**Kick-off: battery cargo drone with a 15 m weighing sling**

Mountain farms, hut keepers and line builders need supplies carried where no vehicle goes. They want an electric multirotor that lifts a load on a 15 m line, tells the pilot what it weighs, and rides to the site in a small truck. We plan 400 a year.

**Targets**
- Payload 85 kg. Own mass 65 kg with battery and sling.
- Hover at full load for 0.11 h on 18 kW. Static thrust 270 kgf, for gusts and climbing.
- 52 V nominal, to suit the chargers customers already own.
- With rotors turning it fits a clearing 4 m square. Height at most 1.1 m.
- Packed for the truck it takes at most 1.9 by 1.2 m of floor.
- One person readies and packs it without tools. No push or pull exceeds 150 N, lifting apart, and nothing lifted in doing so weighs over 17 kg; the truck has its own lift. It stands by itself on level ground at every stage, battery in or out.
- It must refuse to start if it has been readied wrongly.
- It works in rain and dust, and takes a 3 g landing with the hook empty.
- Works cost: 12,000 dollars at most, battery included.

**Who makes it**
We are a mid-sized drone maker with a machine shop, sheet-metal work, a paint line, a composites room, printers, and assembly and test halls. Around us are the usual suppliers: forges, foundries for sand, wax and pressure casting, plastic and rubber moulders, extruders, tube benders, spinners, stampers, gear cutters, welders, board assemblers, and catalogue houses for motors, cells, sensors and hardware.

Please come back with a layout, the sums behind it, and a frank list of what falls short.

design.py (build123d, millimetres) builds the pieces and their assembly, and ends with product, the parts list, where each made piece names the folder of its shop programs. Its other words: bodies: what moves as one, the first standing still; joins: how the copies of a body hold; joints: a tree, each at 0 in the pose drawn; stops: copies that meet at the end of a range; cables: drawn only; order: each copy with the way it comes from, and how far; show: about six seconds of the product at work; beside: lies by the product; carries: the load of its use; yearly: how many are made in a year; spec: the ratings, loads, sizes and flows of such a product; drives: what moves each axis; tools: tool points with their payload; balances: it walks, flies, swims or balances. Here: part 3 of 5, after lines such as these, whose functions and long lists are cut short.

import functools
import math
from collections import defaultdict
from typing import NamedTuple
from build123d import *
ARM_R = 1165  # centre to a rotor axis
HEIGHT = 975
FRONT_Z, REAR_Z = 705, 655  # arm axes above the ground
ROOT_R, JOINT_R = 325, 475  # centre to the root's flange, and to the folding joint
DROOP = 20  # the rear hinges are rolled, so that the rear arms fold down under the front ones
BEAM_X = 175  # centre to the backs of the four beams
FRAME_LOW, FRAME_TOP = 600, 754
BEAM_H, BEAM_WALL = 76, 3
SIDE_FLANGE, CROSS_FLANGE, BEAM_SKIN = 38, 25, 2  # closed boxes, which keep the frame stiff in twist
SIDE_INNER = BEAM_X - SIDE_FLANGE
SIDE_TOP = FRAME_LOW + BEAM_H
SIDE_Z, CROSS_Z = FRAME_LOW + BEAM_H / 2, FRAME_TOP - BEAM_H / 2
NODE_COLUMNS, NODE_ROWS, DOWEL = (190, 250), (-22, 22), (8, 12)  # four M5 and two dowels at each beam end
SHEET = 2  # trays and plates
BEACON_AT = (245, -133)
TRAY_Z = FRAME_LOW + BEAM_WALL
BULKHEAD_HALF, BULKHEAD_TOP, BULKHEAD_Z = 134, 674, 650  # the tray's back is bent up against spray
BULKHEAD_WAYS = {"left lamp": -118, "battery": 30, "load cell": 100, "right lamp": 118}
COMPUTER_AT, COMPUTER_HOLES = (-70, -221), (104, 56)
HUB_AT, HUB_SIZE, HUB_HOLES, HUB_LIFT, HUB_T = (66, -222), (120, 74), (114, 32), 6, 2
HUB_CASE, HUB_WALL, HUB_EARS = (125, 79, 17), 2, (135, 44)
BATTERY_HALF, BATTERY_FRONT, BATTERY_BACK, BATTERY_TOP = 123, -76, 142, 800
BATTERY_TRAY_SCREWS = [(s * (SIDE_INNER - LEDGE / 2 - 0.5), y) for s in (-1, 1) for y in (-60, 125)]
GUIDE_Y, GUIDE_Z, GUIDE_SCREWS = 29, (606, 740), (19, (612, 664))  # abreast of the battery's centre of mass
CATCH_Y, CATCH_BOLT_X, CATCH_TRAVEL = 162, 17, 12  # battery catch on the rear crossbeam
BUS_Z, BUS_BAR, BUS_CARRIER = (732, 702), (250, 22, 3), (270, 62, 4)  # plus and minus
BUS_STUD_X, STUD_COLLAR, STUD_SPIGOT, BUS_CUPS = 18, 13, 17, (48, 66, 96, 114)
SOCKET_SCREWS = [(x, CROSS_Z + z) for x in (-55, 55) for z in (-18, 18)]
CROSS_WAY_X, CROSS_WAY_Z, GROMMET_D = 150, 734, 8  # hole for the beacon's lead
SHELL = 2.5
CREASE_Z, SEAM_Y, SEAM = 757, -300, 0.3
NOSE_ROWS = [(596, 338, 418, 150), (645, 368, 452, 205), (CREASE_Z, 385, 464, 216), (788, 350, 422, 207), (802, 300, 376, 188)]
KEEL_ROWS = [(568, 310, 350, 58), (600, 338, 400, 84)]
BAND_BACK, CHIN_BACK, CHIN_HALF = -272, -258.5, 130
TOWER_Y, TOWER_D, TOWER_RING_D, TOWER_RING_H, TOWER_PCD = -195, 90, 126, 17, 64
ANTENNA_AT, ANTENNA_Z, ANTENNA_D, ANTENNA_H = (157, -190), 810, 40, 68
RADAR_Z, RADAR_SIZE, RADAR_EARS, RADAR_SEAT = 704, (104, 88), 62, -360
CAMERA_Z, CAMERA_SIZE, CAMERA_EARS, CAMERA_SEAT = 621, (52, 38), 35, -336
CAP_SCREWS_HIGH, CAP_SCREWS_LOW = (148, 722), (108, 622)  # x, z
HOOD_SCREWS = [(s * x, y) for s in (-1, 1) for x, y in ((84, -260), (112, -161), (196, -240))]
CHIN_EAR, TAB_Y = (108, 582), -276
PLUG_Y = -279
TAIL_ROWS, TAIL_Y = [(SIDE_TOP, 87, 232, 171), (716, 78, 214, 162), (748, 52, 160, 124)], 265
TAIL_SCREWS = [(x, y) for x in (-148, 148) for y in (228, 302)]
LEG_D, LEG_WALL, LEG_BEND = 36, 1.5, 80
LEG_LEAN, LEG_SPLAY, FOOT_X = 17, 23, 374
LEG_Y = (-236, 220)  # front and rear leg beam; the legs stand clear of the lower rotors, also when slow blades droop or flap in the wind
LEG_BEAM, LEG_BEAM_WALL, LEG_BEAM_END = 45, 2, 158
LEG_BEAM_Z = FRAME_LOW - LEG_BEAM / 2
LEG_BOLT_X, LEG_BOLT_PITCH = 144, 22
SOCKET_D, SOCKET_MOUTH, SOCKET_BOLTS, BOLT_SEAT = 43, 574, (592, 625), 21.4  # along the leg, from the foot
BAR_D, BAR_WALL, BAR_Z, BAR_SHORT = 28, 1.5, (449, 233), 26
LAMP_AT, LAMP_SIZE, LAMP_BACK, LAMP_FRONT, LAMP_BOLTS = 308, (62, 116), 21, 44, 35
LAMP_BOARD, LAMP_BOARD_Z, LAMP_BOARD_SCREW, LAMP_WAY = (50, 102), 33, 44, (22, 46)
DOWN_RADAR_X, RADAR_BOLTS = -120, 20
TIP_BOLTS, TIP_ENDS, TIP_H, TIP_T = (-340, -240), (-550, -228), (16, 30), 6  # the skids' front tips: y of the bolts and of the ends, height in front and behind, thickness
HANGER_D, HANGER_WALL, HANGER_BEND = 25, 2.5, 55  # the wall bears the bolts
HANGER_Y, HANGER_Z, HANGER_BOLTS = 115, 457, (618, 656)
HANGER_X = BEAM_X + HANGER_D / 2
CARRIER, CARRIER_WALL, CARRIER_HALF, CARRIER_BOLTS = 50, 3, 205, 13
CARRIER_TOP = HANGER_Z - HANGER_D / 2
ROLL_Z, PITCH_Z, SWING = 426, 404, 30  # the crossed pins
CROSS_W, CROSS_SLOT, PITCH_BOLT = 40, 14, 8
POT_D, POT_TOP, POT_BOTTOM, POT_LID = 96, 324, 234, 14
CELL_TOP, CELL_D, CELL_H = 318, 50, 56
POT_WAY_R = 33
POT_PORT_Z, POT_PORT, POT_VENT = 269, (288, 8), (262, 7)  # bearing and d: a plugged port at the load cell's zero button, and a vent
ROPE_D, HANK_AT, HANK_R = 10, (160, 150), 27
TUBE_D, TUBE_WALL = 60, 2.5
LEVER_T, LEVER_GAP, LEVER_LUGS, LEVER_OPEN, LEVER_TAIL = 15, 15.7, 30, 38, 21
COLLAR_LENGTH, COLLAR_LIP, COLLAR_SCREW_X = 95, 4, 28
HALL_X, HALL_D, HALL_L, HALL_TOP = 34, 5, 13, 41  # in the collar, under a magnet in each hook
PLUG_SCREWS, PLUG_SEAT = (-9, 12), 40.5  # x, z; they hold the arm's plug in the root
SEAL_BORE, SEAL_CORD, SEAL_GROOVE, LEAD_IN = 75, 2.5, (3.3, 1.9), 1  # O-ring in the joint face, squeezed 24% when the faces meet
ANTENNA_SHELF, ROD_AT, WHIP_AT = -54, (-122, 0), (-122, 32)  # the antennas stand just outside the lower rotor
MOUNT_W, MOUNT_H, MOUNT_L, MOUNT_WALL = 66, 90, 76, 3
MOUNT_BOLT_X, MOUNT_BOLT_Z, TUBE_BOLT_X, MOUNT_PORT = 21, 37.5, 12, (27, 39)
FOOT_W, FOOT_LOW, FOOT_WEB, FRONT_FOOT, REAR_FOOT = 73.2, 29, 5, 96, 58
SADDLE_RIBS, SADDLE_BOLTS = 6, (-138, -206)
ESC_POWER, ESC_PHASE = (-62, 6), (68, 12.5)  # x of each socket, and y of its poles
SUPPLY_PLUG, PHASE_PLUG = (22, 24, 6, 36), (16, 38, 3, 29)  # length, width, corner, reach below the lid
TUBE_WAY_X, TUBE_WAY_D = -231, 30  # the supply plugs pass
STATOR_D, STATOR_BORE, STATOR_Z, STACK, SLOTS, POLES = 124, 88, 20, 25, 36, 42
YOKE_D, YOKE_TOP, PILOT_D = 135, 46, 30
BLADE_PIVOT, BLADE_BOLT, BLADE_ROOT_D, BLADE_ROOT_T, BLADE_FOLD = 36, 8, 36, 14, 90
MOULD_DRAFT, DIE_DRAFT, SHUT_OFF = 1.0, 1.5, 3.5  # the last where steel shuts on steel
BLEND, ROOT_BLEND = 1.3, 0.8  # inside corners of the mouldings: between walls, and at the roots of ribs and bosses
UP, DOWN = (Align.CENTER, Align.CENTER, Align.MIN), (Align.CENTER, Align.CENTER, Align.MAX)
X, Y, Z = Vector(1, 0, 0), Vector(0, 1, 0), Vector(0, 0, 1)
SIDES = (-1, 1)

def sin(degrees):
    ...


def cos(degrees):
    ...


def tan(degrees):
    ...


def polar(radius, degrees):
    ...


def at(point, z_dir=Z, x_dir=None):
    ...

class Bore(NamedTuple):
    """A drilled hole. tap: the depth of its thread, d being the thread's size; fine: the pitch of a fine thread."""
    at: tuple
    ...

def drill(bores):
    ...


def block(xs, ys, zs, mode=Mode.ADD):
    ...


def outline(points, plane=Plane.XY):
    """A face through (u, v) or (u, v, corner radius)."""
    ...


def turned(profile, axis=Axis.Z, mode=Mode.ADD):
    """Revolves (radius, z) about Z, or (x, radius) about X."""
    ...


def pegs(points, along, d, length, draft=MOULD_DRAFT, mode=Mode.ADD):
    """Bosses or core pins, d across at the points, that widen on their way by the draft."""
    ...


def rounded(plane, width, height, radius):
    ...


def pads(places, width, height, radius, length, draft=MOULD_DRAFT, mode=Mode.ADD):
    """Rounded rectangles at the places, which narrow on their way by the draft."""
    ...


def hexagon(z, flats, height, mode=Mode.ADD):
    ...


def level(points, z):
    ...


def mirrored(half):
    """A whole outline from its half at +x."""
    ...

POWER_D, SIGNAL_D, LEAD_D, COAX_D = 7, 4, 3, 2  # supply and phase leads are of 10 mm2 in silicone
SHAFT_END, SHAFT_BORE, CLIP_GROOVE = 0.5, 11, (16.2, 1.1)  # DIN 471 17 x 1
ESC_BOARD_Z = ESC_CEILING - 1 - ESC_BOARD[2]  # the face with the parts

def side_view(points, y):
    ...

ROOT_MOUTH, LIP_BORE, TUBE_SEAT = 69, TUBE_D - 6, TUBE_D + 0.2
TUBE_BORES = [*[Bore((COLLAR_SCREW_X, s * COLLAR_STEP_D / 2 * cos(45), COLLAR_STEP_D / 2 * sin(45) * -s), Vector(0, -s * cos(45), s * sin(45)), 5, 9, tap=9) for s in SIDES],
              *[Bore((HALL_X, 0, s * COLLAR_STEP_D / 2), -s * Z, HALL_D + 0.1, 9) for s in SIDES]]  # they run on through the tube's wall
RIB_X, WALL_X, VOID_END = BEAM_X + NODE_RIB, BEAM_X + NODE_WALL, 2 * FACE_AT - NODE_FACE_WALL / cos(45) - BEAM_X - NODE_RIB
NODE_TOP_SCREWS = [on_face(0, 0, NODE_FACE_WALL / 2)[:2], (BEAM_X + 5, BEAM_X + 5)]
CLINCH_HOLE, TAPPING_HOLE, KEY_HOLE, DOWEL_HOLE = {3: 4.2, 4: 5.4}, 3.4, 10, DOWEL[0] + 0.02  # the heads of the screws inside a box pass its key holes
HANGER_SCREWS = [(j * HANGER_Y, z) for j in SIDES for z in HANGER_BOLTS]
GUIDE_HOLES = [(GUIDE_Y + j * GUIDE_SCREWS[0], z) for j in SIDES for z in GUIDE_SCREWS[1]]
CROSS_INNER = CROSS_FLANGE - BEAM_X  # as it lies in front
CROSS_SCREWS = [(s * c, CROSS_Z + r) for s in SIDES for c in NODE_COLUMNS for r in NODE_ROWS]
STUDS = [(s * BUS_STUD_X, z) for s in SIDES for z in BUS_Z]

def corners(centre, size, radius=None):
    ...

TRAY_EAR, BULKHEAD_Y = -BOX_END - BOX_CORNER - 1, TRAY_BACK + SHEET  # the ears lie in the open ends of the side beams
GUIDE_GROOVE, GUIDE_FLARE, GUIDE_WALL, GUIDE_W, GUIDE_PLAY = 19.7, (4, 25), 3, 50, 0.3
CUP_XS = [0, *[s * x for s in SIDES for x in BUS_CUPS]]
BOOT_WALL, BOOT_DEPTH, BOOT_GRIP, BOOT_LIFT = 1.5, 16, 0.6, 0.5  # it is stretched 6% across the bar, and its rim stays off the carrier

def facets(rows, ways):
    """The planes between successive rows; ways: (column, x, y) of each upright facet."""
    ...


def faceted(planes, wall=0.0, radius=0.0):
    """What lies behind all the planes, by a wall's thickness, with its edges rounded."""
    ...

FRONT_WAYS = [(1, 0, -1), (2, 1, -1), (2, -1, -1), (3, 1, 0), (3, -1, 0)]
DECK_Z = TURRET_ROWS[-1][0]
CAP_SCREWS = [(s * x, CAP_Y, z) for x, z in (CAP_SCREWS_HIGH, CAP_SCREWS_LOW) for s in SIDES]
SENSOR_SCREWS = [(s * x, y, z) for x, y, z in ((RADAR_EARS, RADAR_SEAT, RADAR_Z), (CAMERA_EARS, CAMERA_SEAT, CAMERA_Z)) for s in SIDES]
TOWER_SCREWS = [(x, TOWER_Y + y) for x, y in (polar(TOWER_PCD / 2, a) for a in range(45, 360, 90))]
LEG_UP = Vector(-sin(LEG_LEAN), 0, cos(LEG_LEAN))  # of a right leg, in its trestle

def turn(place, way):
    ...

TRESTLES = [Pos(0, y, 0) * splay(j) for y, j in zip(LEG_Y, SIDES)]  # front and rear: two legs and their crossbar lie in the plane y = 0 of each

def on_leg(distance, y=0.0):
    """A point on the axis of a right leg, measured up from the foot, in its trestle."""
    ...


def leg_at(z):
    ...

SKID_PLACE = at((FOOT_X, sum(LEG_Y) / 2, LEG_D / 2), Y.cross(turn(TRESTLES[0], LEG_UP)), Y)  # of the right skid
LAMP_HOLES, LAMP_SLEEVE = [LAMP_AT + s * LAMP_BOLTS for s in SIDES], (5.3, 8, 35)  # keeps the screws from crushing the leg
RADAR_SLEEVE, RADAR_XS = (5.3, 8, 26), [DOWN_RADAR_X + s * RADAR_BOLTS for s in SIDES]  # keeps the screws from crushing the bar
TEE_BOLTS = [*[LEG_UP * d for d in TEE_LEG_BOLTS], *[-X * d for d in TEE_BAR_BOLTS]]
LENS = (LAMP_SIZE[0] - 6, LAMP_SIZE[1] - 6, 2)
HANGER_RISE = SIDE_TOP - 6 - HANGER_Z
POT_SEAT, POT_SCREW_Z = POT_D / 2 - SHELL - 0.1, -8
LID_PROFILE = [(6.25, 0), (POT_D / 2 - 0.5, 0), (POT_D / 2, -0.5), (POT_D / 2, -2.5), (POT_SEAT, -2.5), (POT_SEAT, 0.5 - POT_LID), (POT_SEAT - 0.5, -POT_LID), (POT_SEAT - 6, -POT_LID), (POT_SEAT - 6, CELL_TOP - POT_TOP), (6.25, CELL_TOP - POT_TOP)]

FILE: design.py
POT_SCREWS = [(Vector(*polar(1, a), 0)) for a in range(30, 390, 90)]
LID_BORES = [*[Bore(tuple(way * POT_SEAT + Z * (POT_SCREW_Z - 2)), -way, 3, 6.5, tap=6.5) for way in POT_SCREWS], Bore((POT_WAY_R, 0, 0), -Z, GROMMET_D, POT_TOP - CELL_TOP)]


def make_pot_lid():
    with BuildPart() as lid:
        turned(LID_PROFILE)
        drill(LID_BORES)
    return lid.part


POT_DEPTH, POT_MOUTH = POT_BOTTOM - POT_TOP, 52  # the pot passes over the hook, once that is tight
POT_BORES = [Bore(tuple(way * (POT_D / 2 + 1) + Z * (POT_SCREW_Z - 2)), -way, 3.4, 5) for way in POT_SCREWS]
POT_BORES += [Bore((*polar(POT_D / 2 + 1, a), POT_PORT_Z - POT_TOP), -Vector(*polar(1, a), 0), d, 5) for a, d in (POT_PORT, POT_VENT)]


def pot_moulding():
    r, foot = POT_D / 2, POT_D / 2 - 0.9
    with BuildPart() as pot:
        turned([(r + 0.15, -2.5), (r - SHELL + 0.15, -2.5), (foot - SHELL, POT_DEPTH + SHELL, 1.5), (POT_MOUTH / 2 + 0.1, POT_DEPTH + SHELL), (POT_MOUTH / 2, POT_DEPTH), (foot, POT_DEPTH, 3)])
        pegs([(*polar(38, a), POT_DEPTH - 5) for a in range(30, 390, 90)], Z, 5, 5.5, 5)
    return pot.part


def make_cell_pot():
    with BuildPart() as pot:
        add(pot_moulding())
        drill(POT_BORES)
    return pot.part


# ================================================================ standard parts
CAP_HEADS = {3: (5.5, 2.5), 4: (7, 3), 5: (8.5, 4), 6: (10, 5), 8: (13, 6)}  # ISO 4762: head, key
BUTTON_HEADS = {3: (5.7, 1.65, 2), 4: (7.6, 2.2, 2.5), 5: (9.5, 2.75, 3), 6: (10.5, 3.3, 4)}  # ISO 7380: head, height, key
TAPPING_HEADS = {2.9: (5.5, 2.4), 4.2: (8, 3.5)}
SHOULDER_SCREWS = {8: (6, 11, 4.6, 2.5, 13, 5.5, 4), 10: (8, 13, 6.25, 2.8, 16, 7, 5)}  # ISO 7379: thread and its length, neck and its length, head, height, key
LOCK_NUTS = {4: (7, 3.2, 5), 5: (8, 4.7, 6.2), 6: (10, 5.2, 7), 8: (13, 6.8, 9.2)}  # ISO 10511: flats, nut, over all
THIN_NUTS = {8: (13, 4), 12: (18, 6)}  # ISO 4035
CLINCH_NUTS = {3: (6.3, 1.5), 4: (7.9, 2)}


def shank(d, length):
    return [(0, -length), (0.38 * d, -length), (d / 2, 0.12 * d - length), (d / 2, 0)]


def cap_screw(d, length):
    head, key = CAP_HEADS[d]
    with BuildPart() as screw:
        turned([*shank(d, length), (head / 2, 0), (head / 2, 0.9 * d), (0.45 * head, d), (0, d)])
        hexagon(0.45 * d, key, d, Mode.SUBTRACT)
    return screw.part


def button_screw(d, length):
    head, height, key = BUTTON_HEADS[d]
    with BuildPart() as screw:
        turned([*shank(d, length), (head / 2, 0), (head / 2, 0.15 * height), (0.44 * head, 0.45 * height), (0.31 * head, 0.82 * height), (0.2 * head, height), (0, height)])
        hexagon(0.4 * height, key, d, Mode.SUBTRACT)
    return screw.part


def tapping_screw(d, length):
    head, height = TAPPING_HEADS[d]
    with BuildPart() as screw:
        turned([(0, -length), (0.1 * d, -length), (d / 2, 0.8 * d - length), (d / 2, 0), (head / 2, 0), (head / 2, 0.58 * height), (0.33 * head, height), (0, height)])
        with Locations((0, 0, height)):
            for turn in (0, 90):
                Box(0.55 * head, 0.12 * head, height, rotation=(0, 0, turn), mode=Mode.SUBTRACT)
    return screw.part


def shoulder_screw(d, length):
    size, reach, neck, relief, head, height, key = SHOULDER_SCREWS[d]
    with BuildPart() as screw:
        turned([(0, -reach), (0.4 * size, -reach), (size / 2, 0.1 * size - reach), (size / 2, -relief), (neck / 2, -relief), (neck / 2, 0), (d / 2 - 0.3, 0), (d / 2, 0.3), (d / 2, length),
                (head / 2, length), (head / 2, length + height - 0.6), (head / 2 - 0.6, length + height), (0, length + height)])
        hexagon(length + 0.4 * height, key, height, Mode.SUBTRACT)
    return screw.part


def lock_nut(d):
    flats, height, over_all = LOCK_NUTS[d]
    with BuildPart() as nut:
        hexagon(0, flats, height)
        Cylinder(0.44 * flats, over_all, align=UP)
        Cylinder(d / 2, over_all, align=UP, mode=Mode.SUBTRACT)
    return nut.part


def thin_nut(d):
    with BuildPart() as nut:
        hexagon(0, *THIN_NUTS[d])
        Cylinder(d / 2, THIN_NUTS[d][1], align=UP, mode=Mode.SUBTRACT)
    return nut.part


def clinch_nut(d):
    outside, height = CLINCH_NUTS[d]
    with BuildPart() as nut:
        turned([(d / 2, -0.9), (CLINCH_HOLE[d] / 2, -0.9), (CLINCH_HOLE[d] / 2, 0), (outside / 2, 0), (outside / 2, height), (d / 2, height)])
    return nut.part


def ring(bore, outside, height):
    with BuildPart() as part:
        Cylinder(outside / 2, height, align=UP)
        Cylinder(bore / 2, height, align=UP, mode=Mode.SUBTRACT)
    return part.part


def dowel(d, length, lead=0.8):
    with BuildPart() as pin:
        Cylinder(d / 2, length, align=UP)
        chamfer(pin.edges().filter_by(GeomType.CIRCLE), lead)
    return pin.part


def make_grommet():
    with BuildPart() as grommet:
        turned([(2.2, -6), (GROMMET_D / 2 - 0.6, -6), (GROMMET_D / 2, -5), (GROMMET_D / 2, 0), (6, 0), (6, 1.5), (3.4, 5), (2.2, 5)])
    return grommet.part


def make_port_plug():
    with BuildPart() as plug:
        turned([(0, -5), (POT_PORT[1] / 2 - 0.6, -5), (POT_PORT[1] / 2, -4), (POT_PORT[1] / 2, 0), (7, 0), (7, 2), (3, 3), (3, 7), (4.5, 8), (4.5, 11), (0, 11)])
    return plug.part


def make_tube_plug():
    bore = HANGER_D / 2 - HANGER_WALL
    with BuildPart() as plug:
        turned([(0, 2), (HANGER_D / 2 - 1, 2), (HANGER_D / 2, 1), (HANGER_D / 2, 0), (bore, 0), (bore, -2), (bore + 0.4, -2), (bore, -4.5), (bore + 0.4, -4.5), (bore, -7), (bore - 1, -8), (bore - 2, -8), (bore - 2, 0), (0, 0)])
    return plug.part


def make_circlip():
    inner = CLIP_GROOVE[0] / 2
    with BuildPart() as clip:
        with BuildSketch():
            with Locations((0, 0.46)):
                Circle(inner + 1.84)
            with Locations((0, -inner - 0.5)):
                Rectangle(10.1, 5.2)
            Circle(inner, mode=Mode.SUBTRACT)
            Rectangle(3.3, 2 * inner, align=(Align.CENTER, Align.MAX), mode=Mode.SUBTRACT)
            with Locations((-3.35, -9.6), (3.35, -9.6)):
                Circle(0.85, mode=Mode.SUBTRACT)
        extrude(amount=1)
    return clip.part


# ================================================================ bought units
TOOTH, TOOTH_ROOT, TOOTH_TIP, COIL_END = 4, 47.5, 60, 5


def make_stator_stack():
    with BuildPart() as stack:
        with BuildSketch(Plane.XY.offset(STATOR_Z)):
            Circle(STATOR_D / 2)
            Circle(STATOR_BORE / 2, mode=Mode.SUBTRACT)
            half = 180 / SLOTS
            low, high = [(r * cos(half) + TOOTH / 2 * sin(half), r * sin(half) - TOOTH / 2 * cos(half)) for r in (TOOTH_ROOT, TOOTH_TIP)]
            slot = [low, high, (TOOTH_TIP + 0.8, 1), (STATOR_D, 1)]
            with PolarLocations(0, SLOTS, half):
                Polygon(*[(x, -y) for x, y in slot], *reversed(slot), align=None, mode=Mode.SUBTRACT)
        extrude(amount=STACK)
    return stack.part


def make_stator_windings():
    with BuildPart() as coil:
        with BuildSketch(Plane.YZ.offset(TOOTH_ROOT + 0.5)):
            with Locations((0, STATOR_Z + STACK / 2)):
                SlotOverall(STACK + 2 * COIL_END, 8, rotation=90)
                Rectangle(TOOTH, STACK, mode=Mode.SUBTRACT)
        extrude(amount=TOOTH_TIP - TOOTH_ROOT - 1)
    with BuildPart() as windings:
        with PolarLocations(0, SLOTS):
            add(coil.part)
        turned([(51, STATOR_Z - COIL_END - 1), (57, STATOR_Z - COIL_END - 1), (57, STATOR_Z - COIL_END + 1.5), (51, STATOR_Z - COIL_END + 1.5)])  # the links between the coils
    return windings.part


def make_magnet_ring():
    with BuildPart() as rotor:
        with BuildSketch(Plane.XY.offset(YOKE_TOP)):
            Circle(YOKE_D / 2)
            Circle(YOKE_D / 2 - 2, mode=Mode.SUBTRACT)
            with PolarLocations(STATOR_D / 2 + 2.2, POLES):
                Rectangle(3.4, 8)
        extrude(amount=-STACK - 2)
    return rotor.part


TUBE_START = JOINT_R + COLLAR_LIP - ARM_R


def arm_tube(roll):
    """Bought cut and drilled; drawn in the pod's coordinates."""
    collar = Pos(JOINT_R - ARM_R, 0, 0) * Rot(roll, 0, 0)
    with BuildPart() as tube:
        with BuildSketch(Plane.YZ.offset(TUBE_START)):
            Circle(TUBE_D / 2)
            Circle(TUBE_D / 2 - TUBE_WALL, mode=Mode.SUBTRACT)
        extrude(amount=MOUNT_L / 2 - TUBE_START)
        drill([*[Bore((x, -TUBE_D / 2, 0), Y, 5.2, TUBE_D) for x in (*SADDLE_BOLTS, -TUBE_BOLT_X, TUBE_BOLT_X)], Bore((TUBE_WAY_X, 0, -TUBE_D / 2), Z, TUBE_WAY_D, TUBE_D),
               *[Bore((collar * Pos(b.at)).position, turn(collar, b.along), 5.2, 14) for b in TUBE_BORES]])
    return tube.part


POWER_WAYS, ARM_PLUG, ARM_GLAND = (6, 9), (44, -80, -22), (34, -2)  # the leads' places in the root; d and x of the plug, and of the gland that grips the arm's leads
PLUG_CUP, PLUG_NOSE = 6, 12  # depth of the solder cups, and how far a plug enters


def make_arm_plug():
    """Its gland is screwed to the root by a foot. Plug and socket are drawn as one"""
    (d, back, front), (neck, end), (x, z) = ARM_PLUG, ARM_GLAND, PLUG_SCREWS
    with BuildPart() as plug:
        block((x - 7, x + 7), (-ROOT_MOUTH / 2, 0), (-z - 5, z + 5))
        turned([(back, 0), (back, ROOT_MOUTH / 2), (end, ROOT_MOUTH / 2), (end, 0)], Axis.X, Mode.INTERSECT)
        turned([(back, 0), (back, d / 2 - 2), (back + 2, d / 2), (front - 2, d / 2), (front, neck / 2), (end, neck / 2), (end, 0)], Axis.X)
        drill([Bore((back, 0, 0), X, neck - 4, PLUG_CUP), Bore((end, 0, 0), -X, neck - 4, PLUG_CUP), *[Bore((x, -ROOT_MOUTH / 2, s * z), Y, 3, 13) for s in SIDES]])
    return plug.part


def controller_socket(length, width, corner, _):
    """Soldered to the board, and flush with the lid."""
    with BuildPart() as socket:
        extrude(rounded(Plane.XY, length, width, corner), ESC_BOARD_Z)
        extrude(rounded(Plane.XY, length - 3, width - 3, corner - 1.5), PLUG_NOSE + 0.2, mode=Mode.SUBTRACT)
    return socket.part


def controller_plug(size, leads):
    """An elbow plug; leads: the cups of its cables."""
    length, width, corner, reach = size
    with BuildPart() as plug:
        extrude(rounded(Plane.XY, length, width, corner), -reach)
        extrude(rounded(Plane.XY, length - 3.1, width - 3.1, corner - 1.5), PLUG_NOSE)
        drill(leads)
    return plug.part


SUPPLY_CUPS = [*[Bore((-SUPPLY_PLUG[0] / 2, s * ESC_POWER[1], 6 - SUPPLY_PLUG[3]), X, POWER_D + 0.6, PLUG_CUP) for s in SIDES],
               *[Bore((-SUPPLY_PLUG[0] / 2, s * 3, 13 - SUPPLY_PLUG[3]), X, SIGNAL_D + 0.6, PLUG_CUP) for s in SIDES], Bore((0, 0, -SUPPLY_PLUG[3]), Z, SIGNAL_D + 1.5, PLUG_CUP)]
PHASE_CUPS = [Bore((PHASE_PLUG[0] / 2, k * ESC_PHASE[1], 4.5 - PHASE_PLUG[3]), -X, POWER_D + 1, PLUG_CUP) for k in (-1, 0, 1)]
PLUNGERS = {8: (1, 4, 15, (10, 5), (18, 17)), 12: (1.5, 6, 20, (14, 7), (25, 24))}  # thread: pitch, pin and its travel, length of the thread, hexagon, knob


def plunger_body(d):
    """An index plunger: the thread runs down from z = 0, and its spring holds the pin out."""
    _, pin, length, (flats, height), _ = PLUNGERS[d]
    with BuildPart() as body:
        Cylinder(d / 2, length, align=DOWN)
        hexagon(0, flats, height)
        Cylinder(pin / 2 + 0.03, 3 * length, mode=Mode.SUBTRACT)
    return body.part


def plunger_pin(d):
    _, pin, length, (_, height), (knob, grip) = PLUNGERS[d]
    tip, low = -length - pin, height + 0.3
    with BuildPart() as plunger:
        turned([(0, tip), (pin / 2 - 0.4, tip), (pin / 2, tip + 0.4), (pin / 2, low), (0.32 * knob, low), (0.32 * knob, low + 0.5 * grip), (knob / 2, low + 0.7 * grip), (knob / 2, low + grip, 2), (0, low + grip)])
    return plunger.part


def make_joint_seal():
    with BuildPart() as seal:
        Torus((SEAL_BORE + SEAL_CORD) / 2, SEAL_CORD / 2)
    return seal.part


def make_hall_switch():
    with BuildPart() as switch:
        Cylinder(HALL_D / 2, HALL_L, align=DOWN)
    return switch.part


SCANNER_H = HEIGHT - DECK_Z - SHELL


def make_scanner():
    with BuildPart() as scanner:
        turned([(0, 0), (TOWER_D / 2, 0, BLEND), (TOWER_D / 2, SCANNER_H - 4), (TOWER_D / 2 - 0.6, SCANNER_H - 3.5), (TOWER_D / 2, SCANNER_H - 3), (TOWER_D / 2, SCANNER_H, 2), (0, SCANNER_H)])
        drill([Bore((x, y - TOWER_Y, 0), Z, 4, 10) for x, y in TOWER_SCREWS])
    return scanner.part


def studded(profile, d, length):
    """A unit that stands on z = 0 with a threaded neck under it."""
    with BuildPart() as unit:
        turned([(0, -length), (d / 2, -length), (d / 2, 0), *profile])
    return unit.part


def make_gnss_antenna():
    return studded([(ANTENNA_D / 2, 0), (ANTENNA_D / 2 - 2, ANTENNA_H, 2), (0, ANTENNA_H)], 12, 11)


def make_rod_antenna():
    return studded([(13, 0), (13, 10), (11, 16), (8, 70), (9.5, 72), (9.5, 84, 3), (0, 84)], 8, 8)


def make_whip_antenna():
    return studded([(7, 0), (7, 14), (5.5, 18), (5.5, 96), (4.5, 98), (4.5, 190, 2), (0, 190)], 8, 8)


BEACON_LENS = (4, 10)


def make_beacon_body():
    return studded([(16, 0), (16, BEACON_LENS[0]), (12, BEACON_LENS[0]), (12, BEACON_LENS[1]), (19, BEACON_LENS[1]), (19, 24, 2), (0, 24)], 8, 8)


def make_beacon_lens():
    return ring(24, 32, BEACON_LENS[1] - BEACON_LENS[0])


def nose_sensor(rows, size, radius, z, seat, ears, depth):
    """Its face stands 1.5 mm proud of the nose's facet; two ears bear on the cap's bosses."""
    with BuildPart() as sensor:
        extrude(rounded(Plane((0, seat + depth, z), X, -Y), size[0] - 1, size[1] - 1, radius - 0.5), 80)
        add(faceted(facets(rows, FRONT_WAYS[:1]), -1.5), mode=Mode.INTERSECT)
        extrude(rounded(Plane((0, seat + 3, z), X, -Y), 2 * ears + 10, 12, 5), 3)
        drill([Bore((s * ears, seat, z), Y, 3.2, 3) for s in SIDES])
    return sensor.part


def make_front_radar():
    return nose_sensor(NOSE_ROWS[1:3], RADAR_SIZE, 7, RADAR_Z, RADAR_SEAT, RADAR_EARS, 14)


def make_camera():
    with BuildPart() as camera:
        add(nose_sensor(NOSE_ROWS[:2], CAMERA_SIZE, 10, CAMERA_Z, CAMERA_SEAT, CAMERA_EARS, 14))
        face = at((0, -355, CAMERA_Z), Vector(0, -cos(31), -sin(31)))
        with Locations(face):
            Cylinder(12, 8)
            with Locations((0, 0, 4)):
                Cone(4, 9, 6, mode=Mode.SUBTRACT)  # the lens
    return camera.part


RADAR_BORES = [Bore((s * RADAR_BOLTS, 0, 0), Z, 5, 13) for s in SIDES]


def make_radar():
    """Looks back from the rear leg beam; its back lies on z = 0."""
    with BuildPart() as radar:
        pads([Pos()], 84, 56, 8, 14, 0)
        pads([Pos(0, 0, 14)], 80, 52, 8, 18, 14)
        drill(RADAR_BORES)
    return radar.part


def make_low_radar():
    """Measures the height from the rear crossbar: its radome, at +y, faces the ground."""
    with BuildPart() as radar:
        pads([Pos()], 84, 56, 8, 32, 0)
        pads([at((0, 28, 16), Y, X)], 66, 28, 6, 8, 14)
        drill(RADAR_BORES)
    return radar.part


def make_payload_socket():
    with BuildPart() as socket:
        add(studded([(16, 0), (16, 5), (12, 7), (12, 16), (0, 16)], 12, 11))
        drill([Bore((0, 0, 16), -Z, 14, 8)])
    return socket.part


def make_payload_plug():
    with BuildPart() as plug:
        with Locations((0, 0, 8)):
            Cylinder(7, 11, align=UP)
        pads([at((0, 0, 22), Vector(-sin(38), 0, cos(38)), Y)], 12, 17, 3, 30, 0)
        with Locations((0, 0, 22)):
            Sphere(5.5)
    return plug.part


COMPUTER, COMPUTER_FOOT, COMPUTER_LINKS = (96, 74, 32), 4, {"left": 12, "sensor": 0, "right": -12}


def make_flight_computer():
    with BuildPart() as computer:
        pads([Pos()], COMPUTER_HOLES[0] + 8, COMPUTER[1], 4, COMPUTER_FOOT, 0)
        pads([Pos()], *COMPUTER[:2], 4, 22, 0)
        pads([Pos(x, 0, 22) for x in range(-42, 43, 7)], 2, COMPUTER[1] - 6, 0.5, COMPUTER[2] - 22, 0)
        with Locations(*[at((x, -COMPUTER[1] / 2, 14), -Y) for x in range(-40, 41, 10)], *[at((COMPUTER[0] / 2, y, 14), X) for y in COMPUTER_LINKS.values()]):
            Cylinder(3.5, 2, align=UP)  # sealed, keyed sockets
        drill([Bore((x, y, 0), Z, 3.4, COMPUTER_FOOT) for x, y in corners((0, 0), COMPUTER_HOLES)])
    return computer.part


SOCKET_TOP, SOCKET_BACK, BLADE_X, BLADE_Y, STUD_L, BATTERY_LEDGE = 736, -80, 22, -98, 16, 122
BATTERY_LOW, TONGUE = TRAY_Z + SHEET, (14, 4, 12)  # the tongue bears the signal contacts
CATCH_BASE, CATCH_BOLT, CATCH_REACH, CATCH_WEDGE = 4, (16, 15), 19, 6  # the bolt's underside is a wedge, which takes up the play
LEDGE_Z = FRAME_TOP + CATCH_BASE + (-CROSS_INNER - BATTERY_BACK) * tan(CATCH_WEDGE)


def make_battery():
    rib, reach = GUIDE_GROOVE - GUIDE_PLAY, SIDE_INNER - GUIDE_WALL - GUIDE_PLAY
    with BuildPart() as battery:
        middle = (BATTERY_FRONT + BATTERY_BACK) / 2
        pads([Pos(0, middle, BATTERY_LOW)], 2 * BATTERY_HALF, BATTERY_BACK - BATTERY_FRONT, 14, BATTERY_TOP - BATTERY_LOW, 0)
        chamfer(battery.edges().group_by(Axis.Z)[-1], 10)
        chamfer(battery.edges().group_by(Axis.Z)[0], 2)
        block((-45, 45), (BATTERY_LEDGE, BATTERY_BACK), (LEDGE_Z, BATTERY_TOP), Mode.SUBTRACT)  # the ledge that the catch holds down
        pads([Pos(0, BLADE_Y + 10, SOCKET_TOP + 0.5)], 100, 52, 6, 48, 0)  # the contacts' housing
        for x, width, length, depth in ((-BLADE_X, 3.1, 23, 25), (BLADE_X, 3.1, 23, 25), (0, TONGUE[0] + 2, TONGUE[1] + 2, TONGUE[2] + 2)):  # slots with funnels
            block((x - width / 2, x + width / 2), (BLADE_Y - length / 2, BLADE_Y + length / 2), (SOCKET_TOP, SOCKET_TOP + depth), Mode.SUBTRACT)
            pads([Pos(x, BLADE_Y, SOCKET_TOP)], width + 5, length + 5, 3, 4, 30, Mode.SUBTRACT)
        extrude(side_view(mirrored([(reach - 4, BATTERY_LOW + 3), (reach, BATTERY_LOW + 15), (reach, BATTERY_TOP - 20)]), GUIDE_Y - rib / 2), rib)  # guide ribs
        chamfer(battery.edges().filter_by(Axis.Z).filter_by(lambda e: abs(e.center().X) > reach - 1), 1)
        handle = mirrored([(75, BATTERY_TOP), (60, BATTERY_TOP + 38, 10)])
        extrude(side_view(handle, GUIDE_Y - 11), 22)
        extrude(side_view(mirrored([(60, BATTERY_TOP), (50, BATTERY_TOP + 27, 6)]), GUIDE_Y - 11), 22, mode=Mode.SUBTRACT)
        pegs([(0, 75, BATTERY_TOP + 2)], -Z, 22, 3)  # the power button, which cuts every drive
    return battery.part


def make_catch_body():
    """Stands on the rear crossbeam, with its front at y = 0."""
    width, height = CATCH_BOLT
    with BuildPart() as body:
        pads([Pos(0, CROSS_FLANGE / 2, 0)], 2 * CATCH_BOLT_X + 14, CROSS_FLANGE, 3, 3, 0)
        block((-width / 2 - 3, width / 2 + 3), (0, CROSS_FLANGE), (0, CATCH_BASE + height + 3))
        block((-width / 2 - 0.1, width / 2 + 0.1), (0, CROSS_FLANGE - 0.8), (CATCH_BASE - 0.1, CATCH_BASE + height + 0.1), Mode.SUBTRACT)
        block((-4.1, 4.1), (2, 8 + CATCH_TRAVEL), (CATCH_BASE, CATCH_BASE + height + 3), Mode.SUBTRACT)
        drill([Bore((s * CATCH_BOLT_X, CATCH_Y + CROSS_INNER, 0), Z, 5.5, 3) for s in SIDES])
    return body.part


def make_battery_catch():
    """The sprung bolt: the battery pushes it back by its bevel, and a thumb by its tab."""
    (width, height), tip = CATCH_BOLT, CATCH_BASE + CATCH_REACH * tan(CATCH_WEDGE)
    top = CATCH_BASE + height
    with BuildPart() as catch:
        extrude(outline([(-CATCH_REACH, tip), (0, CATCH_BASE), (12, CATCH_BASE), (12, top), (CATCH_TRAVEL - CATCH_REACH, top), (-CATCH_REACH, tip + 1)], Plane.YZ), width / 2, both=True)
        block((-4, 4), (2, 8), (top, top + 4))
        pads([Pos(0, 5, top + 3.3)], 20, 6, 2, 14, 0)
    return catch.part


def socket_contact(x, z):
    """A chamfered blade that floats 1 mm each way, its strap inside the housing, and the two studs that hold a bus bar; their collars meet it metal to metal."""
    back = CROSS_INNER + 1
    with BuildPart() as contact:
        block((x - 1.5, x + 1.5), (BLADE_Y - 10, BLADE_Y + 10), (z - 4, SOCKET_TOP + 22))
        chamfer(contact.edges().group_by(Axis.Z)[-1], 1.2)
        block((x - 10, x + 10), (back, BLADE_Y + 10), (z - 4, z + 1))
        block((-32, 32), (back, back + 6), (z - 9, z + 3.2))
        with Locations(*[at((s * BUS_STUD_X, back, z), -Y) for s in SIDES]):
            Cylinder(3, CROSS_FLANGE + 1 + STUD_L, align=UP)
            Cylinder(STUD_COLLAR / 2, CROSS_FLANGE + 1 + BUS_CARRIER[2], align=UP)
    return contact.part


def make_plus_contact():
    return socket_contact(BLADE_X, BUS_Z[0])


def make_minus_contact():
    return socket_contact(-BLADE_X, BUS_Z[1])


SOCKET_LOW = CROSS_Z - 28


def make_battery_socket():
    """Four spigots carry the studs through the crossbeam."""
    with BuildPart() as socket:
        block((-42, 42), (CROSS_INNER, SOCKET_BACK), (SOCKET_LOW, SOCKET_TOP))
        block((-62, 62), (CROSS_INNER, CROSS_INNER + 5), (SOCKET_LOW, CROSS_Z + 30))
        pads([Pos(0, BLADE_Y, SOCKET_TOP)], *TONGUE[:2], 1, TONGUE[2], 3)
        with Locations(*[at((x, CROSS_INNER, z), -Y) for x, z in STUDS]):
            Cylinder(STUD_SPIGOT / 2, CROSS_FLANGE, align=UP)
        add([make_plus_contact(), make_minus_contact()], mode=Mode.SUBTRACT)
        drill([Bore((x, CROSS_INNER, z), Y, 4.5, 5) for x, z in SOCKET_SCREWS])
    return socket.part


FUSE = (7.2, 20)  # in the plus lead to the hub board
CUP_L = 13


def make_solder_cup():
    with BuildPart() as cup:
        turned([(0, -BUS_BAR[2]), (3, -BUS_BAR[2]), (3, 0), (4.75, 0), (4.75, CUP_L), (3.7, CUP_L), (3.7, 4), (0, 4)])
    return cup.part


def spanner_flats(across, top, bottom):
    for s in SIDES:
        block((-across, across), (s * across / 2, s * across), (bottom, top), Mode.SUBTRACT)


def make_load_cell():
    with BuildPart() as cell:
        turned([(6, 0), (14, 0), (14, -4), (CELL_D / 2, -8), (CELL_D / 2, 8 - CELL_H), (14, 4 - CELL_H), (14, -CELL_H), (6, -CELL_H), (6, 18 - CELL_H), (0, 18 - CELL_H), (0, -18), (6, -18)])
        spanner_flats(46, -18, 18 - CELL_H)
    return cell.part


SWIVEL_L, HOOK_WIRE, HOOK_EYE, HOOK_BOW, HOOK_LOW, HOOK_TURN = 30, 8, 13, 19, -111, 25


def make_swivel():
    with BuildPart() as swivel:
        turned([(0, 14), (6, 14), (6, 0), (11, 0), (11, -SWIVEL_L), (5.05, -SWIVEL_L), (5.05, 6 - SWIVEL_L), (8.1, 6 - SWIVEL_L), (8.1, 12.2 - SWIVEL_L), (0, 12.2 - SWIVEL_L)])
        spanner_flats(19, -2, -14)
    return swivel.part


HOOK_EYE_Z = -SWIVEL_L - 5 - HOOK_EYE
HOOK_TIP = (-HOOK_BOW, HOOK_LOW + HOOK_BOW)


def make_hook():
    with BuildPart() as hook:
        turned([(0, 12 - SWIVEL_L), (8, 12 - SWIVEL_L), (8, 6 - SWIVEL_L), (5, 6 - SWIVEL_L), (5, -SWIVEL_L - 1), (3, -SWIVEL_L - 6), (0, -SWIVEL_L - 6)])
        with Locations(at((0, 0, HOOK_EYE_Z), Y)):
            Torus(HOOK_EYE, HOOK_WIRE / 2 - 0.3)
        with BuildLine(Plane.XZ) as path:
            bow = CenterArc((0, HOOK_LOW + HOOK_BOW), HOOK_BOW, 180, 222)
            Line(bow @ 1, bow @ 1 + (bow % 1) * 24)
        with BuildSketch(Plane((HOOK_TIP[0], 0, HOOK_TIP[1]))):
            Circle(HOOK_WIRE / 2)
        sweep()
    return hook.part


def make_hook_gate():
    a, b = Vector(HOOK_TIP[0], 0, HOOK_TIP[1] + 0.9), Vector(-6.5, 0, HOOK_EYE_Z - HOOK_EYE - 3.2)
    with BuildPart() as gate:
        with Locations(at(a, b - a)):
            Cylinder(2.5, (b - a).length, align=UP)
        add(make_hook(), mode=Mode.SUBTRACT)
    return gate.part


STRAPS = ((15, 24), (100, 12))  # x, width
HANK_OUT = HANK_R + ROPE_D / 2
END_RING_AT = (52, 0, HANK_R + 26)


def make_rope_hank():
    """Fifteen metres, in loops that lie along x."""
    with BuildPart() as hank:
        with Locations(at((10, 0, 0), X)):
            Cylinder(HANK_R - 4, 200)
        for k, (left, right) in enumerate(((-165, 143), (-132, 165), (-121, 121), (-143, 132), (-110, 154), (-99, 110), (-154, 99))):
            with BuildLine(Plane.XY.rotated((90 + k * 180 / 7, 0, 0))) as loop:
                Line((left + HANK_R, -HANK_R), (right - HANK_R, -HANK_R))
                CenterArc((right - HANK_R, 0), HANK_R, -90, 180)
                Line((right - HANK_R, HANK_R), (left + HANK_R, HANK_R))
                CenterArc((left + HANK_R, 0), HANK_R, 90, 180)
            path = Wire(loop.line.edges())
            with BuildSketch(Plane(path @ 0, z_dir=path % 0)):
                Circle(ROPE_D / 2)
            sweep(path=path)
        with Locations(at((END_RING_AT[0], 0, END_RING_AT[2] - 17), X)):
            Torus(8.3, ROPE_D / 2 - 0.5)  # the spliced eye that holds the end ring
    return hank.part


def make_end_ring():
    with BuildPart() as link:
        Torus(17, 4)
    return link.part


# ================================================================ where every copy goes, and in which order
PLACES, BODIES = defaultdict(list), defaultdict(list, frame=[])
JOINS, JOINTS, STOPS, DRIVES, CABLES = [], [], [], [], []


def numbers(vector):
    return [round(v, 4) + 0.0 for v in vector]


class Bench:
    """Steps of assembly in one frame of reference."""

    def __init__(self, frame=Location(), body="frame"):
        self.frame, self.body, self.steps = frame, body, []

    def point(self, *xyz):
        return (self.frame * Pos(*xyz)).position

    def way(self, way):
        return numbers(turn(self.frame, way))

    def copy(self, piece, place=Location(), body=None):
        PLACES[piece].append(self.frame * place)
        BODIES[body or self.body].append(name := f"{piece}-{len(PLACES[piece])}")
        return name

    def step(self, names, way=None, travel=0, **more):
        self.steps.append({"put": names, **({"from": self.way(way), "travel": travel} if way is not None else {}), **more})

    def put(self, piece, place=Location(), way=None, travel=0, body=None, **more):
        self.step([name := self.copy(piece, place, body)], way, travel, **more)
        return name

    def drive(self, piece, points, way, travel, body=None):
        """Copies that go in along their own axes, which point along the way."""
        self.step(names := [self.copy(piece, at(p, way), body) for p in points], way, travel)
        return names

    def screws(self, kind, d, length, points, way, body=None):
        return self.drive(f"{kind} {'' if kind == 'Tapping screw' else 'M'}{d}x{length}", points, way, length + 1, body)

    def bolts(self, d, length, points, way, grip, kind="Screw"):
        """Screws with lock nuts."""
        return self.screws(kind, d, length, points, way), self.drive(f"Lock nut M{d}", [Vector(p) - way * grip for p in points], -way, length - grip + 1)

    def clinch(self, piece, d, points, way):
        JOINS.extend([name, piece, "press"] for name in self.drive(f"Clinch nut M{d}", points, way, 3))

    def group(self, name, other, way=None, travel=0):
        self.steps.append({"group": name, "steps": other.steps})
        self.step(["@" + name], way, travel)

    def hinge(self, name, on, moves, point, axis, **more):
        JOINTS.append({"name": name, "type": "hinge", "on": on, "moves": moves, "at": numbers(self.point(*point)), "axis": self.way(axis), **more})


ARMS = {  # bearing from +x, height, roll of the hinge, and the bearings at which the upper and the lower rotor stand
    "front left": (225, FRONT_Z, 180, (35, 105)), "front right": (315, FRONT_Z, 0, (42, 78)),
    "rear left": (135, REAR_Z, -DROOP, (101, 99)), "rear right": (45, REAR_Z, 180 + DROOP, (90, 100))}
ARM_FRAMES = {name: Pos(0, 0, z) * Rot(0, 0, bearing) for name, (bearing, z, _, _) in ARMS.items()}
HINGE_FRAMES = {name: ARM_FRAMES[name] * Pos(JOINT_R, 0, 0) * Rot(arm[2], 0, 0) for name, arm in ARMS.items()}
POD_FRAMES = {name: frame * Pos(ARM_R, 0, 0) for name, frame in ARM_FRAMES.items()}
LEVELS = {"upper": 1, "lower": -1}
CORNERS = {name: Rot(0, 0, arm[0] - 45) for name, arm in ARMS.items()}
AERIALS = {"front left": [("Rod antenna", ROD_AT)], "front right": [("Rod antenna", ROD_AT), ("Whip antenna", WHIP_AT)]}
STOWED = {("front", "upper"): 185, ("front", "lower"): 310, ("rear", "upper"): 110, ("rear", "lower"): 175}  # where the folded blades of a right arm point, from the arm's own bearing
TUCKED = {("rear", "upper"): 50, ("front", "lower"): -105}  # once the arms are in, these are turned on in this order, and each arm's strap is put round its four blades
shop = Bench()


def motor_place(arm, s):
    return Rot(90 - 90 * s, 0, 0) * Pos(0, 0, FRONT_FOOT if "front" in arm else REAR_FOOT)


def rotor_spin(arm, s):
    return Rot(0, 0, s * (ARMS[arm][3][s < 0] - ARMS[arm][0]))


def parked(side):
    """The rotors of one side, turned to where their blades are folded."""
    return {f"{end} {side} {place} rotor": (ARMS[f"{end} {side}"][0] + (1 if side == "right" else -1) * angle - ARMS[f"{end} {side}"][3][place == "lower"] + 90) % 360 - 180 for (end, place), angle in STOWED.items()}


def released(side):
    """The plungers of one side, pulled."""
    return {f"{end} {side} {what}": PLUNGERS[d][1] for end in ("front", "rear") for what, d in (("latch a safety", 8), ("latch b safety", 8), ("fold lock", 12))}


def unlatched(side):
    """Blades together and levers open on one side."""
    return {**{f"{end} {side} {place} blade {k}": angle for end, place in STOWED for k, angle in ((1, BLADE_FOLD), (2, -BLADE_FOLD))}, **{f"{end} {side} latch {label}": LEVER_OPEN for end in ("front", "rear") for label in "ab"}}

def fit_node(arm, way):
    """With its dowels, which the beams slide onto. The faces between nodes and beams are left bare."""
    node, (i, j) = Bench(), [math.copysign(1, v) for v in polar(1, ARMS[arm][0])]
    name = node.put("Front node" if j < 0 else f"{arm[5:].title()} rear node", CORNERS[arm])
    pins = [*node.drive("Dowel", [(i * RIB_X, j * c, SIDE_Z) for c in NODE_COLUMNS], -i * X, DOWEL[1]), *node.drive("Dowel", [(i * c, j * RIB_X, CROSS_Z) for c in NODE_COLUMNS], -j * Y, DOWEL[1])]
    JOINS.extend([pin, name, "press"] for pin in pins)
    shop.group(f"{arm} node", node, way, 30)


def fit_frame():
    front = Bench()
    beam = front.put("Crossbeam")
    for y, way in ((-BEAM_X, -Y), (CROSS_INNER, Y)):
        JOINS.extend([name, beam, "press"] for name in front.drive("Grommet", [(s * CROSS_WAY_X, y, CROSS_WAY_Z) for s in SIDES], way, 8))
    shop.group("front crossbeam", front)
    for arm in ("front left", "front right"):
        fit_node(arm, -Y)
    shop.drive("Screw M5x12", [(x, BEAM_WALL - BEAM_X, z) for x, z in CROSS_SCREWS], Y, CROSS_FLANGE + 12)
    for s, side in zip(SIDES, ("Left", "Right")):
        beam = Bench()
        beam.clinch(beam.put(f"{side} beam"), 4, [(x, y, SIDE_TOP - BEAM_WALL) for x, y in TAIL_SCREWS if s * x > 0], -Z)
        shop.steps.append({"group": f"{side.lower()} beam", "steps": beam.steps})
        shop.step([f"@{side.lower()} beam"], path=[[-6 * s, 0, 0], [0, 0, -90]])
        fit_node(f"rear {side.lower()}", s * X)
        shop.screws("Screw", 5, 12, [(s * (BEAM_X - BEAM_WALL), j * c, SIDE_Z + r) for j in SIDES for c in NODE_COLUMNS for r in NODE_ROWS], -s * X)
    shop.put("Crossbeam", Rot(0, 0, 180), path=[[0, -6, 0], [0, 0, 90]])
    shop.drive("Screw M5x12", [(x, BEAM_X - BEAM_WALL, z) for x, z in CROSS_SCREWS], -Y, CROSS_FLANGE + 12)
    for arm in ("rear left", "rear right"):
        shop.put("Node cap", CORNERS[arm], Z, 10)
        shop.screws("Button screw", 4, 10, [(CORNERS[arm] * Pos(x, y, FRAME_TOP + SHEET)).position for x, y in NODE_TOP_SCREWS], Z)
    tray = Bench()
    tray.clinch(tray.put("Battery tray"), 4, level(BATTERY_TRAY_SCREWS, TRAY_Z + SHEET), Z)
    shop.group("battery tray", tray, Z, 160)
    shop.screws("Button screw", 4, 8, level(BATTERY_TRAY_SCREWS, FRAME_LOW), -Z)
    tray, hub, floor = Bench(), Bench(Pos(*HUB_AT, TRAY_Z + SHEET)), TRAY_Z + SHEET
    name = tray.put("Avionics tray")
    tray.clinch(name, 3, level(corners(COMPUTER_AT, COMPUTER_HOLES) + corners(HUB_AT, HUB_EARS), TRAY_Z), -Z)
    JOINS.extend([grommet, name, "press"] for grommet in tray.drive("Grommet", [(x, BULKHEAD_Y, BULKHEAD_Z) for x in BULKHEAD_WAYS.values()], -Y, 8))
    case = hub.put("Hub case")
    JOINS.append([hub.put("Hub board", Pos(0, 0, HUB_LIFT), Z, 20), case, "glue"])
    tray.group("hub", hub, Z, 20)
    tray.screws("Button screw", 3, 6, level(corners(HUB_AT, HUB_EARS), floor + HUB_WALL), Z)
    tray.put("Flight computer", Pos(*COMPUTER_AT, floor), Z, 20)
    tray.screws("Button screw", 3, 8, level(corners(COMPUTER_AT, COMPUTER_HOLES), floor + COMPUTER_FOOT), Z)
    shop.group("avionics", tray, -Y, 110)
    for s in SIDES:
        shop.put("Battery guide", at((s * SIDE_INNER, GUIDE_Y, GUIDE_Z[0]), -s * X, -s * Y), -s * X, 20)
        shop.screws("Tapping screw", 4.2, 9.5, [(s * (SIDE_INNER - GUIDE_WALL), y, z) for y, z in GUIDE_HOLES], -s * X)


def fit_supply():
    shop.step([shop.copy(part) for part in ("Battery socket", "Plus contact", "Minus contact")], Y, 50)
    shop.drive("Tapping screw 4.2x9.5", [(x, CROSS_INNER + 5, z) for x, z in SOCKET_SCREWS], Y, 80)
    shop.put("Bus carrier", at((0, -BEAM_X, CROSS_Z), -Y, X), -Y, 20)
    for z, pole in zip(BUS_Z, ("plus", "minus")):
        bus = Bench(at((0, -BEAM_X - BUS_CARRIER[2], z), -Y, X))
        bar = bus.put("Bus bar")
        cups = bus.drive("Solder cup", [(x, 0, BUS_BAR[2]) for x in CUP_XS], Z, 5)
        JOINS.extend([cup, bar, "solder"] for cup in cups)
        if pole == "plus":
            JOINS.append([bus.put("Feed fuse", Pos(0, 0, BUS_BAR[2] + 4), Z, 12), cups[0], "solder"])
        shop.group(f"{pole} bus", bus, -Y, 20)
        shop.drive("Lock nut M6", [(s * BUS_STUD_X, -BEAM_X - BUS_CARRIER[2] - BUS_BAR[2], z) for s in SIDES], -Y, 10)
        JOINS.append([shop.put("Bus boot", bus.frame * Pos(0, 0, BOOT_LIFT), -Y, 30), bar, "press"])


FLIP = {1: Rot(0, 0, 0), -1: Rot(0, 0, 180)}


def lamp_place(s):
    centre, up = (FLIP[s] * Pos(on_leg(LAMP_AT))).position, turn(FLIP[s], LEG_UP)
    return TRESTLES[0] * at(centre, -Y, up.cross(-Y))


def sleeve_seat(d, wall, sleeve):
    """Where a spacer sleeve meets the far wall of a tube, from its axis."""
    return math.sqrt((d / 2 - wall) ** 2 - (sleeve[1] / 2) ** 2)


def fit_gear():
    for y, j in zip(LEG_Y, SIDES):
        shop.put("Leg beam", Pos(0, y, LEG_BEAM_Z) * FLIP[-j], -Z, 30)
    for s in SIDES:
        side, up = Bench(), turn(SKID_PLACE, Y)
        side.put("Skid" if s > 0 else "Mirrored skid", at((s * FOOT_X, sum(LEG_Y) / 2, LEG_D / 2), Y.cross(Vector(s * up.X, 0, up.Z)), Y))
        for trestle, j in zip(TRESTLES, SIDES):
            leg = Bench(trestle)
            leg.steps = side.steps
            leg.put("Leg socket" if s * j < 0 else "Mirrored leg socket", FLIP[s], turn(FLIP[s], LEG_UP), 75)
            leg.bolts(5, 50, [(s * p.X, -BOLT_SEAT, p.Z) for p in map(on_leg, SOCKET_BOLTS)], -Y, 2 * BOLT_SEAT)
        shop.group(f"{'left' if s < 0 else 'right'} skid", side, s * X, 60)
    for y, tray in zip(LEG_Y, (SHEET, 0)):
        shop.bolts(5, 60, [(s * LEG_BOLT_X, y + j * LEG_BOLT_PITCH / 2, FRAME_LOW - LEG_BEAM) for s in SIDES for j in SIDES], -Z, LEG_BEAM + BEAM_WALL + tray)
    for trestle, z, bar in zip(TRESTLES, BAR_Z, ("Front bar", "Rear bar")):
        pair, tees = Bench(trestle), {s: FLIP[s] * Pos(on_leg(leg_at(z))) for s in SIDES}
        pair.steps = shop.steps
        for s, half in zip(SIDES, ("Mirrored tee half", "Tee half")):
            pair.put(half, tees[s], Y, 25)
        pair.put(bar, Pos(0, 0, z), -Y, 40)
        for s, half in zip(SIDES, ("Tee half", "Mirrored tee half")):
            pair.put(half, tees[s], -Y, 25)
        pair.bolts(5, 50, [(tees[s] * Pos(p)).position - Y * BOLT_SEAT for s in SIDES for p in TEE_BOLTS], -Y, 2 * BOLT_SEAT)
    seat = sleeve_seat(BAR_D, BAR_WALL, RADAR_SLEEVE)
    radar = Bench(Pos((TRESTLES[1] * Pos(0, 0, BAR_Z[1])).position))
    radar.steps = shop.steps
    radar.drive("Spacer sleeve", [(x, seat, 0) for x in RADAR_XS], -Y, BAR_D)
    radar.put("Low radar", at((DOWN_RADAR_X, BAR_D / 2, 0), Y, X), Y, 20)
    radar.screws("Screw", 5, 35, [(x, seat - RADAR_SLEEVE[2], 0) for x in RADAR_XS], -Y)
    seat, bolts = sleeve_seat(LEG_D, LEG_WALL, LAMP_SLEEVE), [(0, j * LAMP_BOLTS) for j in SIDES]
    for s in SIDES:
        lamp, leg = Bench(lamp_place(s)), Bench(lamp_place(s))
        housing = lamp.put("Lamp housing")
        lamp.drive("Lock nut M5", level(bolts, LAMP_BACK + SHELL), Z, 25)
        lamp.put("Lamp board", Pos(0, 0, LAMP_BOARD_Z), Z, 20)
        lamp.screws("Tapping screw", 2.9, 9.5, [(0, j * LAMP_BOARD_SCREW, LAMP_BOARD_Z + 1.6) for j in SIDES], Z)
        JOINS.append([lamp.put("Lamp lens", Pos(0, 0, LAMP_FRONT - LENS[2]), Z, 10), housing, "glue"])
        leg.steps = shop.steps
        leg.drive("Long sleeve", level(bolts, seat), -Z, LEG_D + 2)
        leg.group(f"{'left' if s < 0 else 'right'} lamp", lamp, Z, 25)
        leg.screws("Screw", 5, 50, level(bolts, seat - LAMP_SLEEVE[2]), -Z)
        shop.drive("Long sleeve", [(s * (FOOT_X + seat), y, LEG_D / 2) for y in TIP_BOLTS], -s * X, LEG_D + 2)
        shop.put("Skid tip", Pos(s * (FOOT_X + (LEG_D + TIP_T) / 2), 0, 0), s * X, 10)
        shop.bolts(5, 50, [(s * (FOOT_X + seat - LAMP_SLEEVE[2]), y, LEG_D / 2) for y in TIP_BOLTS], -s * X, LAMP_SLEEVE[2] - seat + LEG_D / 2 + TIP_T)
    shop.put("Radar", at((0, LEG_Y[1] + LEG_BEAM / 2, LEG_BEAM_Z), Y, X), Y, 20)
    shop.drive("Screw M5x12", [(s * RADAR_BOLTS, LEG_Y[1] + LEG_BEAM / 2 - LEG_BEAM_WALL, LEG_BEAM_Z) for s in SIDES], -Y, LEG_BEAM + 12)


HOOK_Z = CELL_TOP - CELL_H


def fit_sling():
    for s in SIDES:
        side = Bench()
        hanger = side.put("Hanger", at((s * HANGER_X, 0, HANGER_Z), X, Y))
        JOINS.extend([name, hanger, "press"] for name in side.drive("Tube plug", [(s * HANGER_X, j * HANGER_Y, HANGER_Z + HANGER_RISE) for j in SIDES], Z, 10))
        shop.group(f"{'left' if s < 0 else 'right'} hanger", side, -Z, 230)
        shop.drive("Screw M5x35", [(s * (BEAM_X - BEAM_WALL), y, z) for y, z in HANGER_SCREWS], -s * X, 75)
        shop.drive("Lock nut M5", [(s * (BEAM_X + HANGER_D), y, z) for y, z in HANGER_SCREWS], s * X, 8)
    shop.put("Carrier", Pos(0, 0, CARRIER_TOP), -Z, 20)
    shop.bolts(5, 35, [(i * HANGER_X, j * CARRIER_BOLTS, CARRIER_TOP - CARRIER_WALL) for i in SIDES for j in SIDES], -Z, HANGER_D + CARRIER_WALL)
    sling = Bench(body="sling")
    sling.put("Stem", Pos(0, 0, PITCH_Z))
    sling.put("Gimbal cross", Pos(0, 0, ROLL_Z), Z, 30, "gimbal")
    sling.put("Pitch bolt", at((CROSS_W / 2, 0, PITCH_Z), -X), -X, CROSS_W + 15, "gimbal")
    sling.drive("Washer M6", [(CROSS_W / 2, 0, PITCH_Z)], X, 13, "gimbal")
    sling.drive("Lock nut M6", [(CROSS_W / 2 + 1.6, 0, PITCH_Z)], X, 11, "gimbal")
    lid = sling.put("Pot lid", Pos(0, 0, POT_TOP), -Z, 30)
    JOINS.append([sling.put("Grommet", Pos(POT_WAY_R, 0, POT_TOP), Z, 8), lid, "press"])
    sling.put("Load cell", Pos(0, 0, CELL_TOP), -Z, 20)
    hook = Pos(0, 0, HOOK_Z) * Rot(0, 0, HOOK_TURN)
    sling.step([sling.copy("Swivel", hook), sling.copy("Hook", hook, "hook"), sling.copy("Hook gate", hook, "hook")], -Z, 50)
    pot, out = sling.put("Cell pot", Pos(0, 0, POT_TOP), -Z, 180), Vector(*polar(1, POT_PORT[0]), 0)
    JOINS.append([sling.put("Port plug", at(out * (POT_D / 2 - 0.4) + Z * POT_PORT_Z, out), out, 8), pot, "press"])
    for way in POT_SCREWS:
        sling.screws("Button screw", 3, 10, [way * (POT_D / 2 + 0.1) + Z * (POT_TOP + POT_SCREW_Z - 2)], way)
    shop.group("sling", sling, -Z, 50)
    shop.put("Gimbal bolt", at((0, CARRIER / 2, ROLL_Z), -Y), -Y, 65)
    shop.drive("Washer M8", [(0, CARRIER / 2, ROLL_Z)], Y, 15)
    shop.drive("Lock nut M8", [(0, CARRIER / 2 + 1.6, ROLL_Z)], Y, 13)
    shop.hinge("sling roll", "frame", "gimbal", (0, 0, ROLL_Z), Y, range=[-SWING, SWING], holds_by="load")
    shop.hinge("sling pitch", "gimbal", "sling", (0, 0, PITCH_Z), X, range=[-SWING, SWING], holds_by="load")
    shop.hinge("swivel", "sling", "hook", (0, 0, HOOK_Z - SWIVEL_L), Z)


def fit_nose():
    top = Bench()
    name = top.put("Top plate")
    top.clinch(name, 4, level(HOOD_SCREWS, FRAME_TOP), -Z)
    top.clinch(name, 4, [(s * CAP_SCREWS_HIGH[0], TAB_Y + SHEET, CAP_SCREWS_HIGH[1]) for s in SIDES], Y)
    for s in SIDES:
        place = Pos(s * BEACON_AT[0], BEACON_AT[1], FRAME_TOP + SHEET)
        top.step([top.copy("Beacon", place), top.copy("Beacon lens", place * Pos(0, 0, BEACON_LENS[0]))], Z, 12)
    top.drive("Thin nut M8", [(s * BEACON_AT[0], BEACON_AT[1], FRAME_TOP) for s in SIDES], -Z, 8)
    shop.group("top plate", top, Z, 60)
    shop.screws("Button screw", 4, 10, [(s * x, -y, FRAME_TOP + SHEET) for s in SIDES for x, y in NODE_TOP_SCREWS], Z)
    chin = Bench()
    chin.put("Chin band")
    floor = Pos(0, SEAM_Y, KEEL_ROWS[0][0]) * Rot(-MOULD_DRAFT, 0, 0) * Pos(0, PLUG_Y - SEAM_Y, 0)
    chin.step([chin.copy("Payload socket", floor * Rot(0, 180, 0)), chin.copy("Payload plug", floor * Rot(0, 180, 0))], -Z, 15)
    chin.put("Thin nut M12", floor * Pos(0, 0, SHELL), turn(floor, Z), 10)
    shop.group("chin", chin, -Y, 70)
    shop.drive("Screw M4x12", [(s * CHIN_EAR[0], CHIN_BACK + LEG_BEAM_WALL, CHIN_EAR[1]) for s in SIDES], Y, LEG_BEAM + 12)
    shop.drive("Lock nut M4", [(s * CHIN_EAR[0], CHIN_BACK - 3, CHIN_EAR[1]) for s in SIDES], -Y, 8)
    hood = Bench()
    hood.put("Hood")
    hood.put("Tower ring", Pos(0, TOWER_Y, DECK_Z), Z, 10)
    hood.put("Scanner", Pos(0, TOWER_Y, DECK_Z + SHELL), Z, 25)
    hood.screws("Button screw", 4, 12, level(TOWER_SCREWS, DECK_Z - SHELL), -Z)
    aerials = [(s * ANTENNA_AT[0], ANTENNA_AT[1]) for s in SIDES]
    hood.drive("GNSS antenna", level(aerials, ANTENNA_Z), Z, 15)
    hood.drive("Thin nut M12", level(aerials, ANTENNA_Z - SHELL), -Z, 10)
    shop.group("hood", hood, Z, 40)
    shop.screws("Screw", 4, 12, level(HOOD_SCREWS, FRAME_TOP + SHEET + 3), Z)
    cap = Bench()
    cap.put("Nose cap")
    cap.put("Front radar", way=Y, travel=90)
    cap.put("Camera", way=Y, travel=70)
    cap.screws("Tapping screw", 2.9, 9.5, [(x, y + 3, z) for x, y, z in SENSOR_SCREWS], Y)
    shop.group("nose cap", cap, -Y, 30)
    shop.screws("Screw", 4, 35, [(x, y - 3, z) for x, y, z in CAP_SCREWS[:2]], -Y)
    shop.screws("Tapping screw", 4.2, 16, [(x, y - 3, z) for x, y, z in CAP_SCREWS[2:]], -Y)
    shop.put("Tail cover", Pos(0, TAIL_Y, 0), Z, 85)
    shop.screws("Screw", 4, 10, level(TAIL_SCREWS, SIDE_TOP + 3), Z)
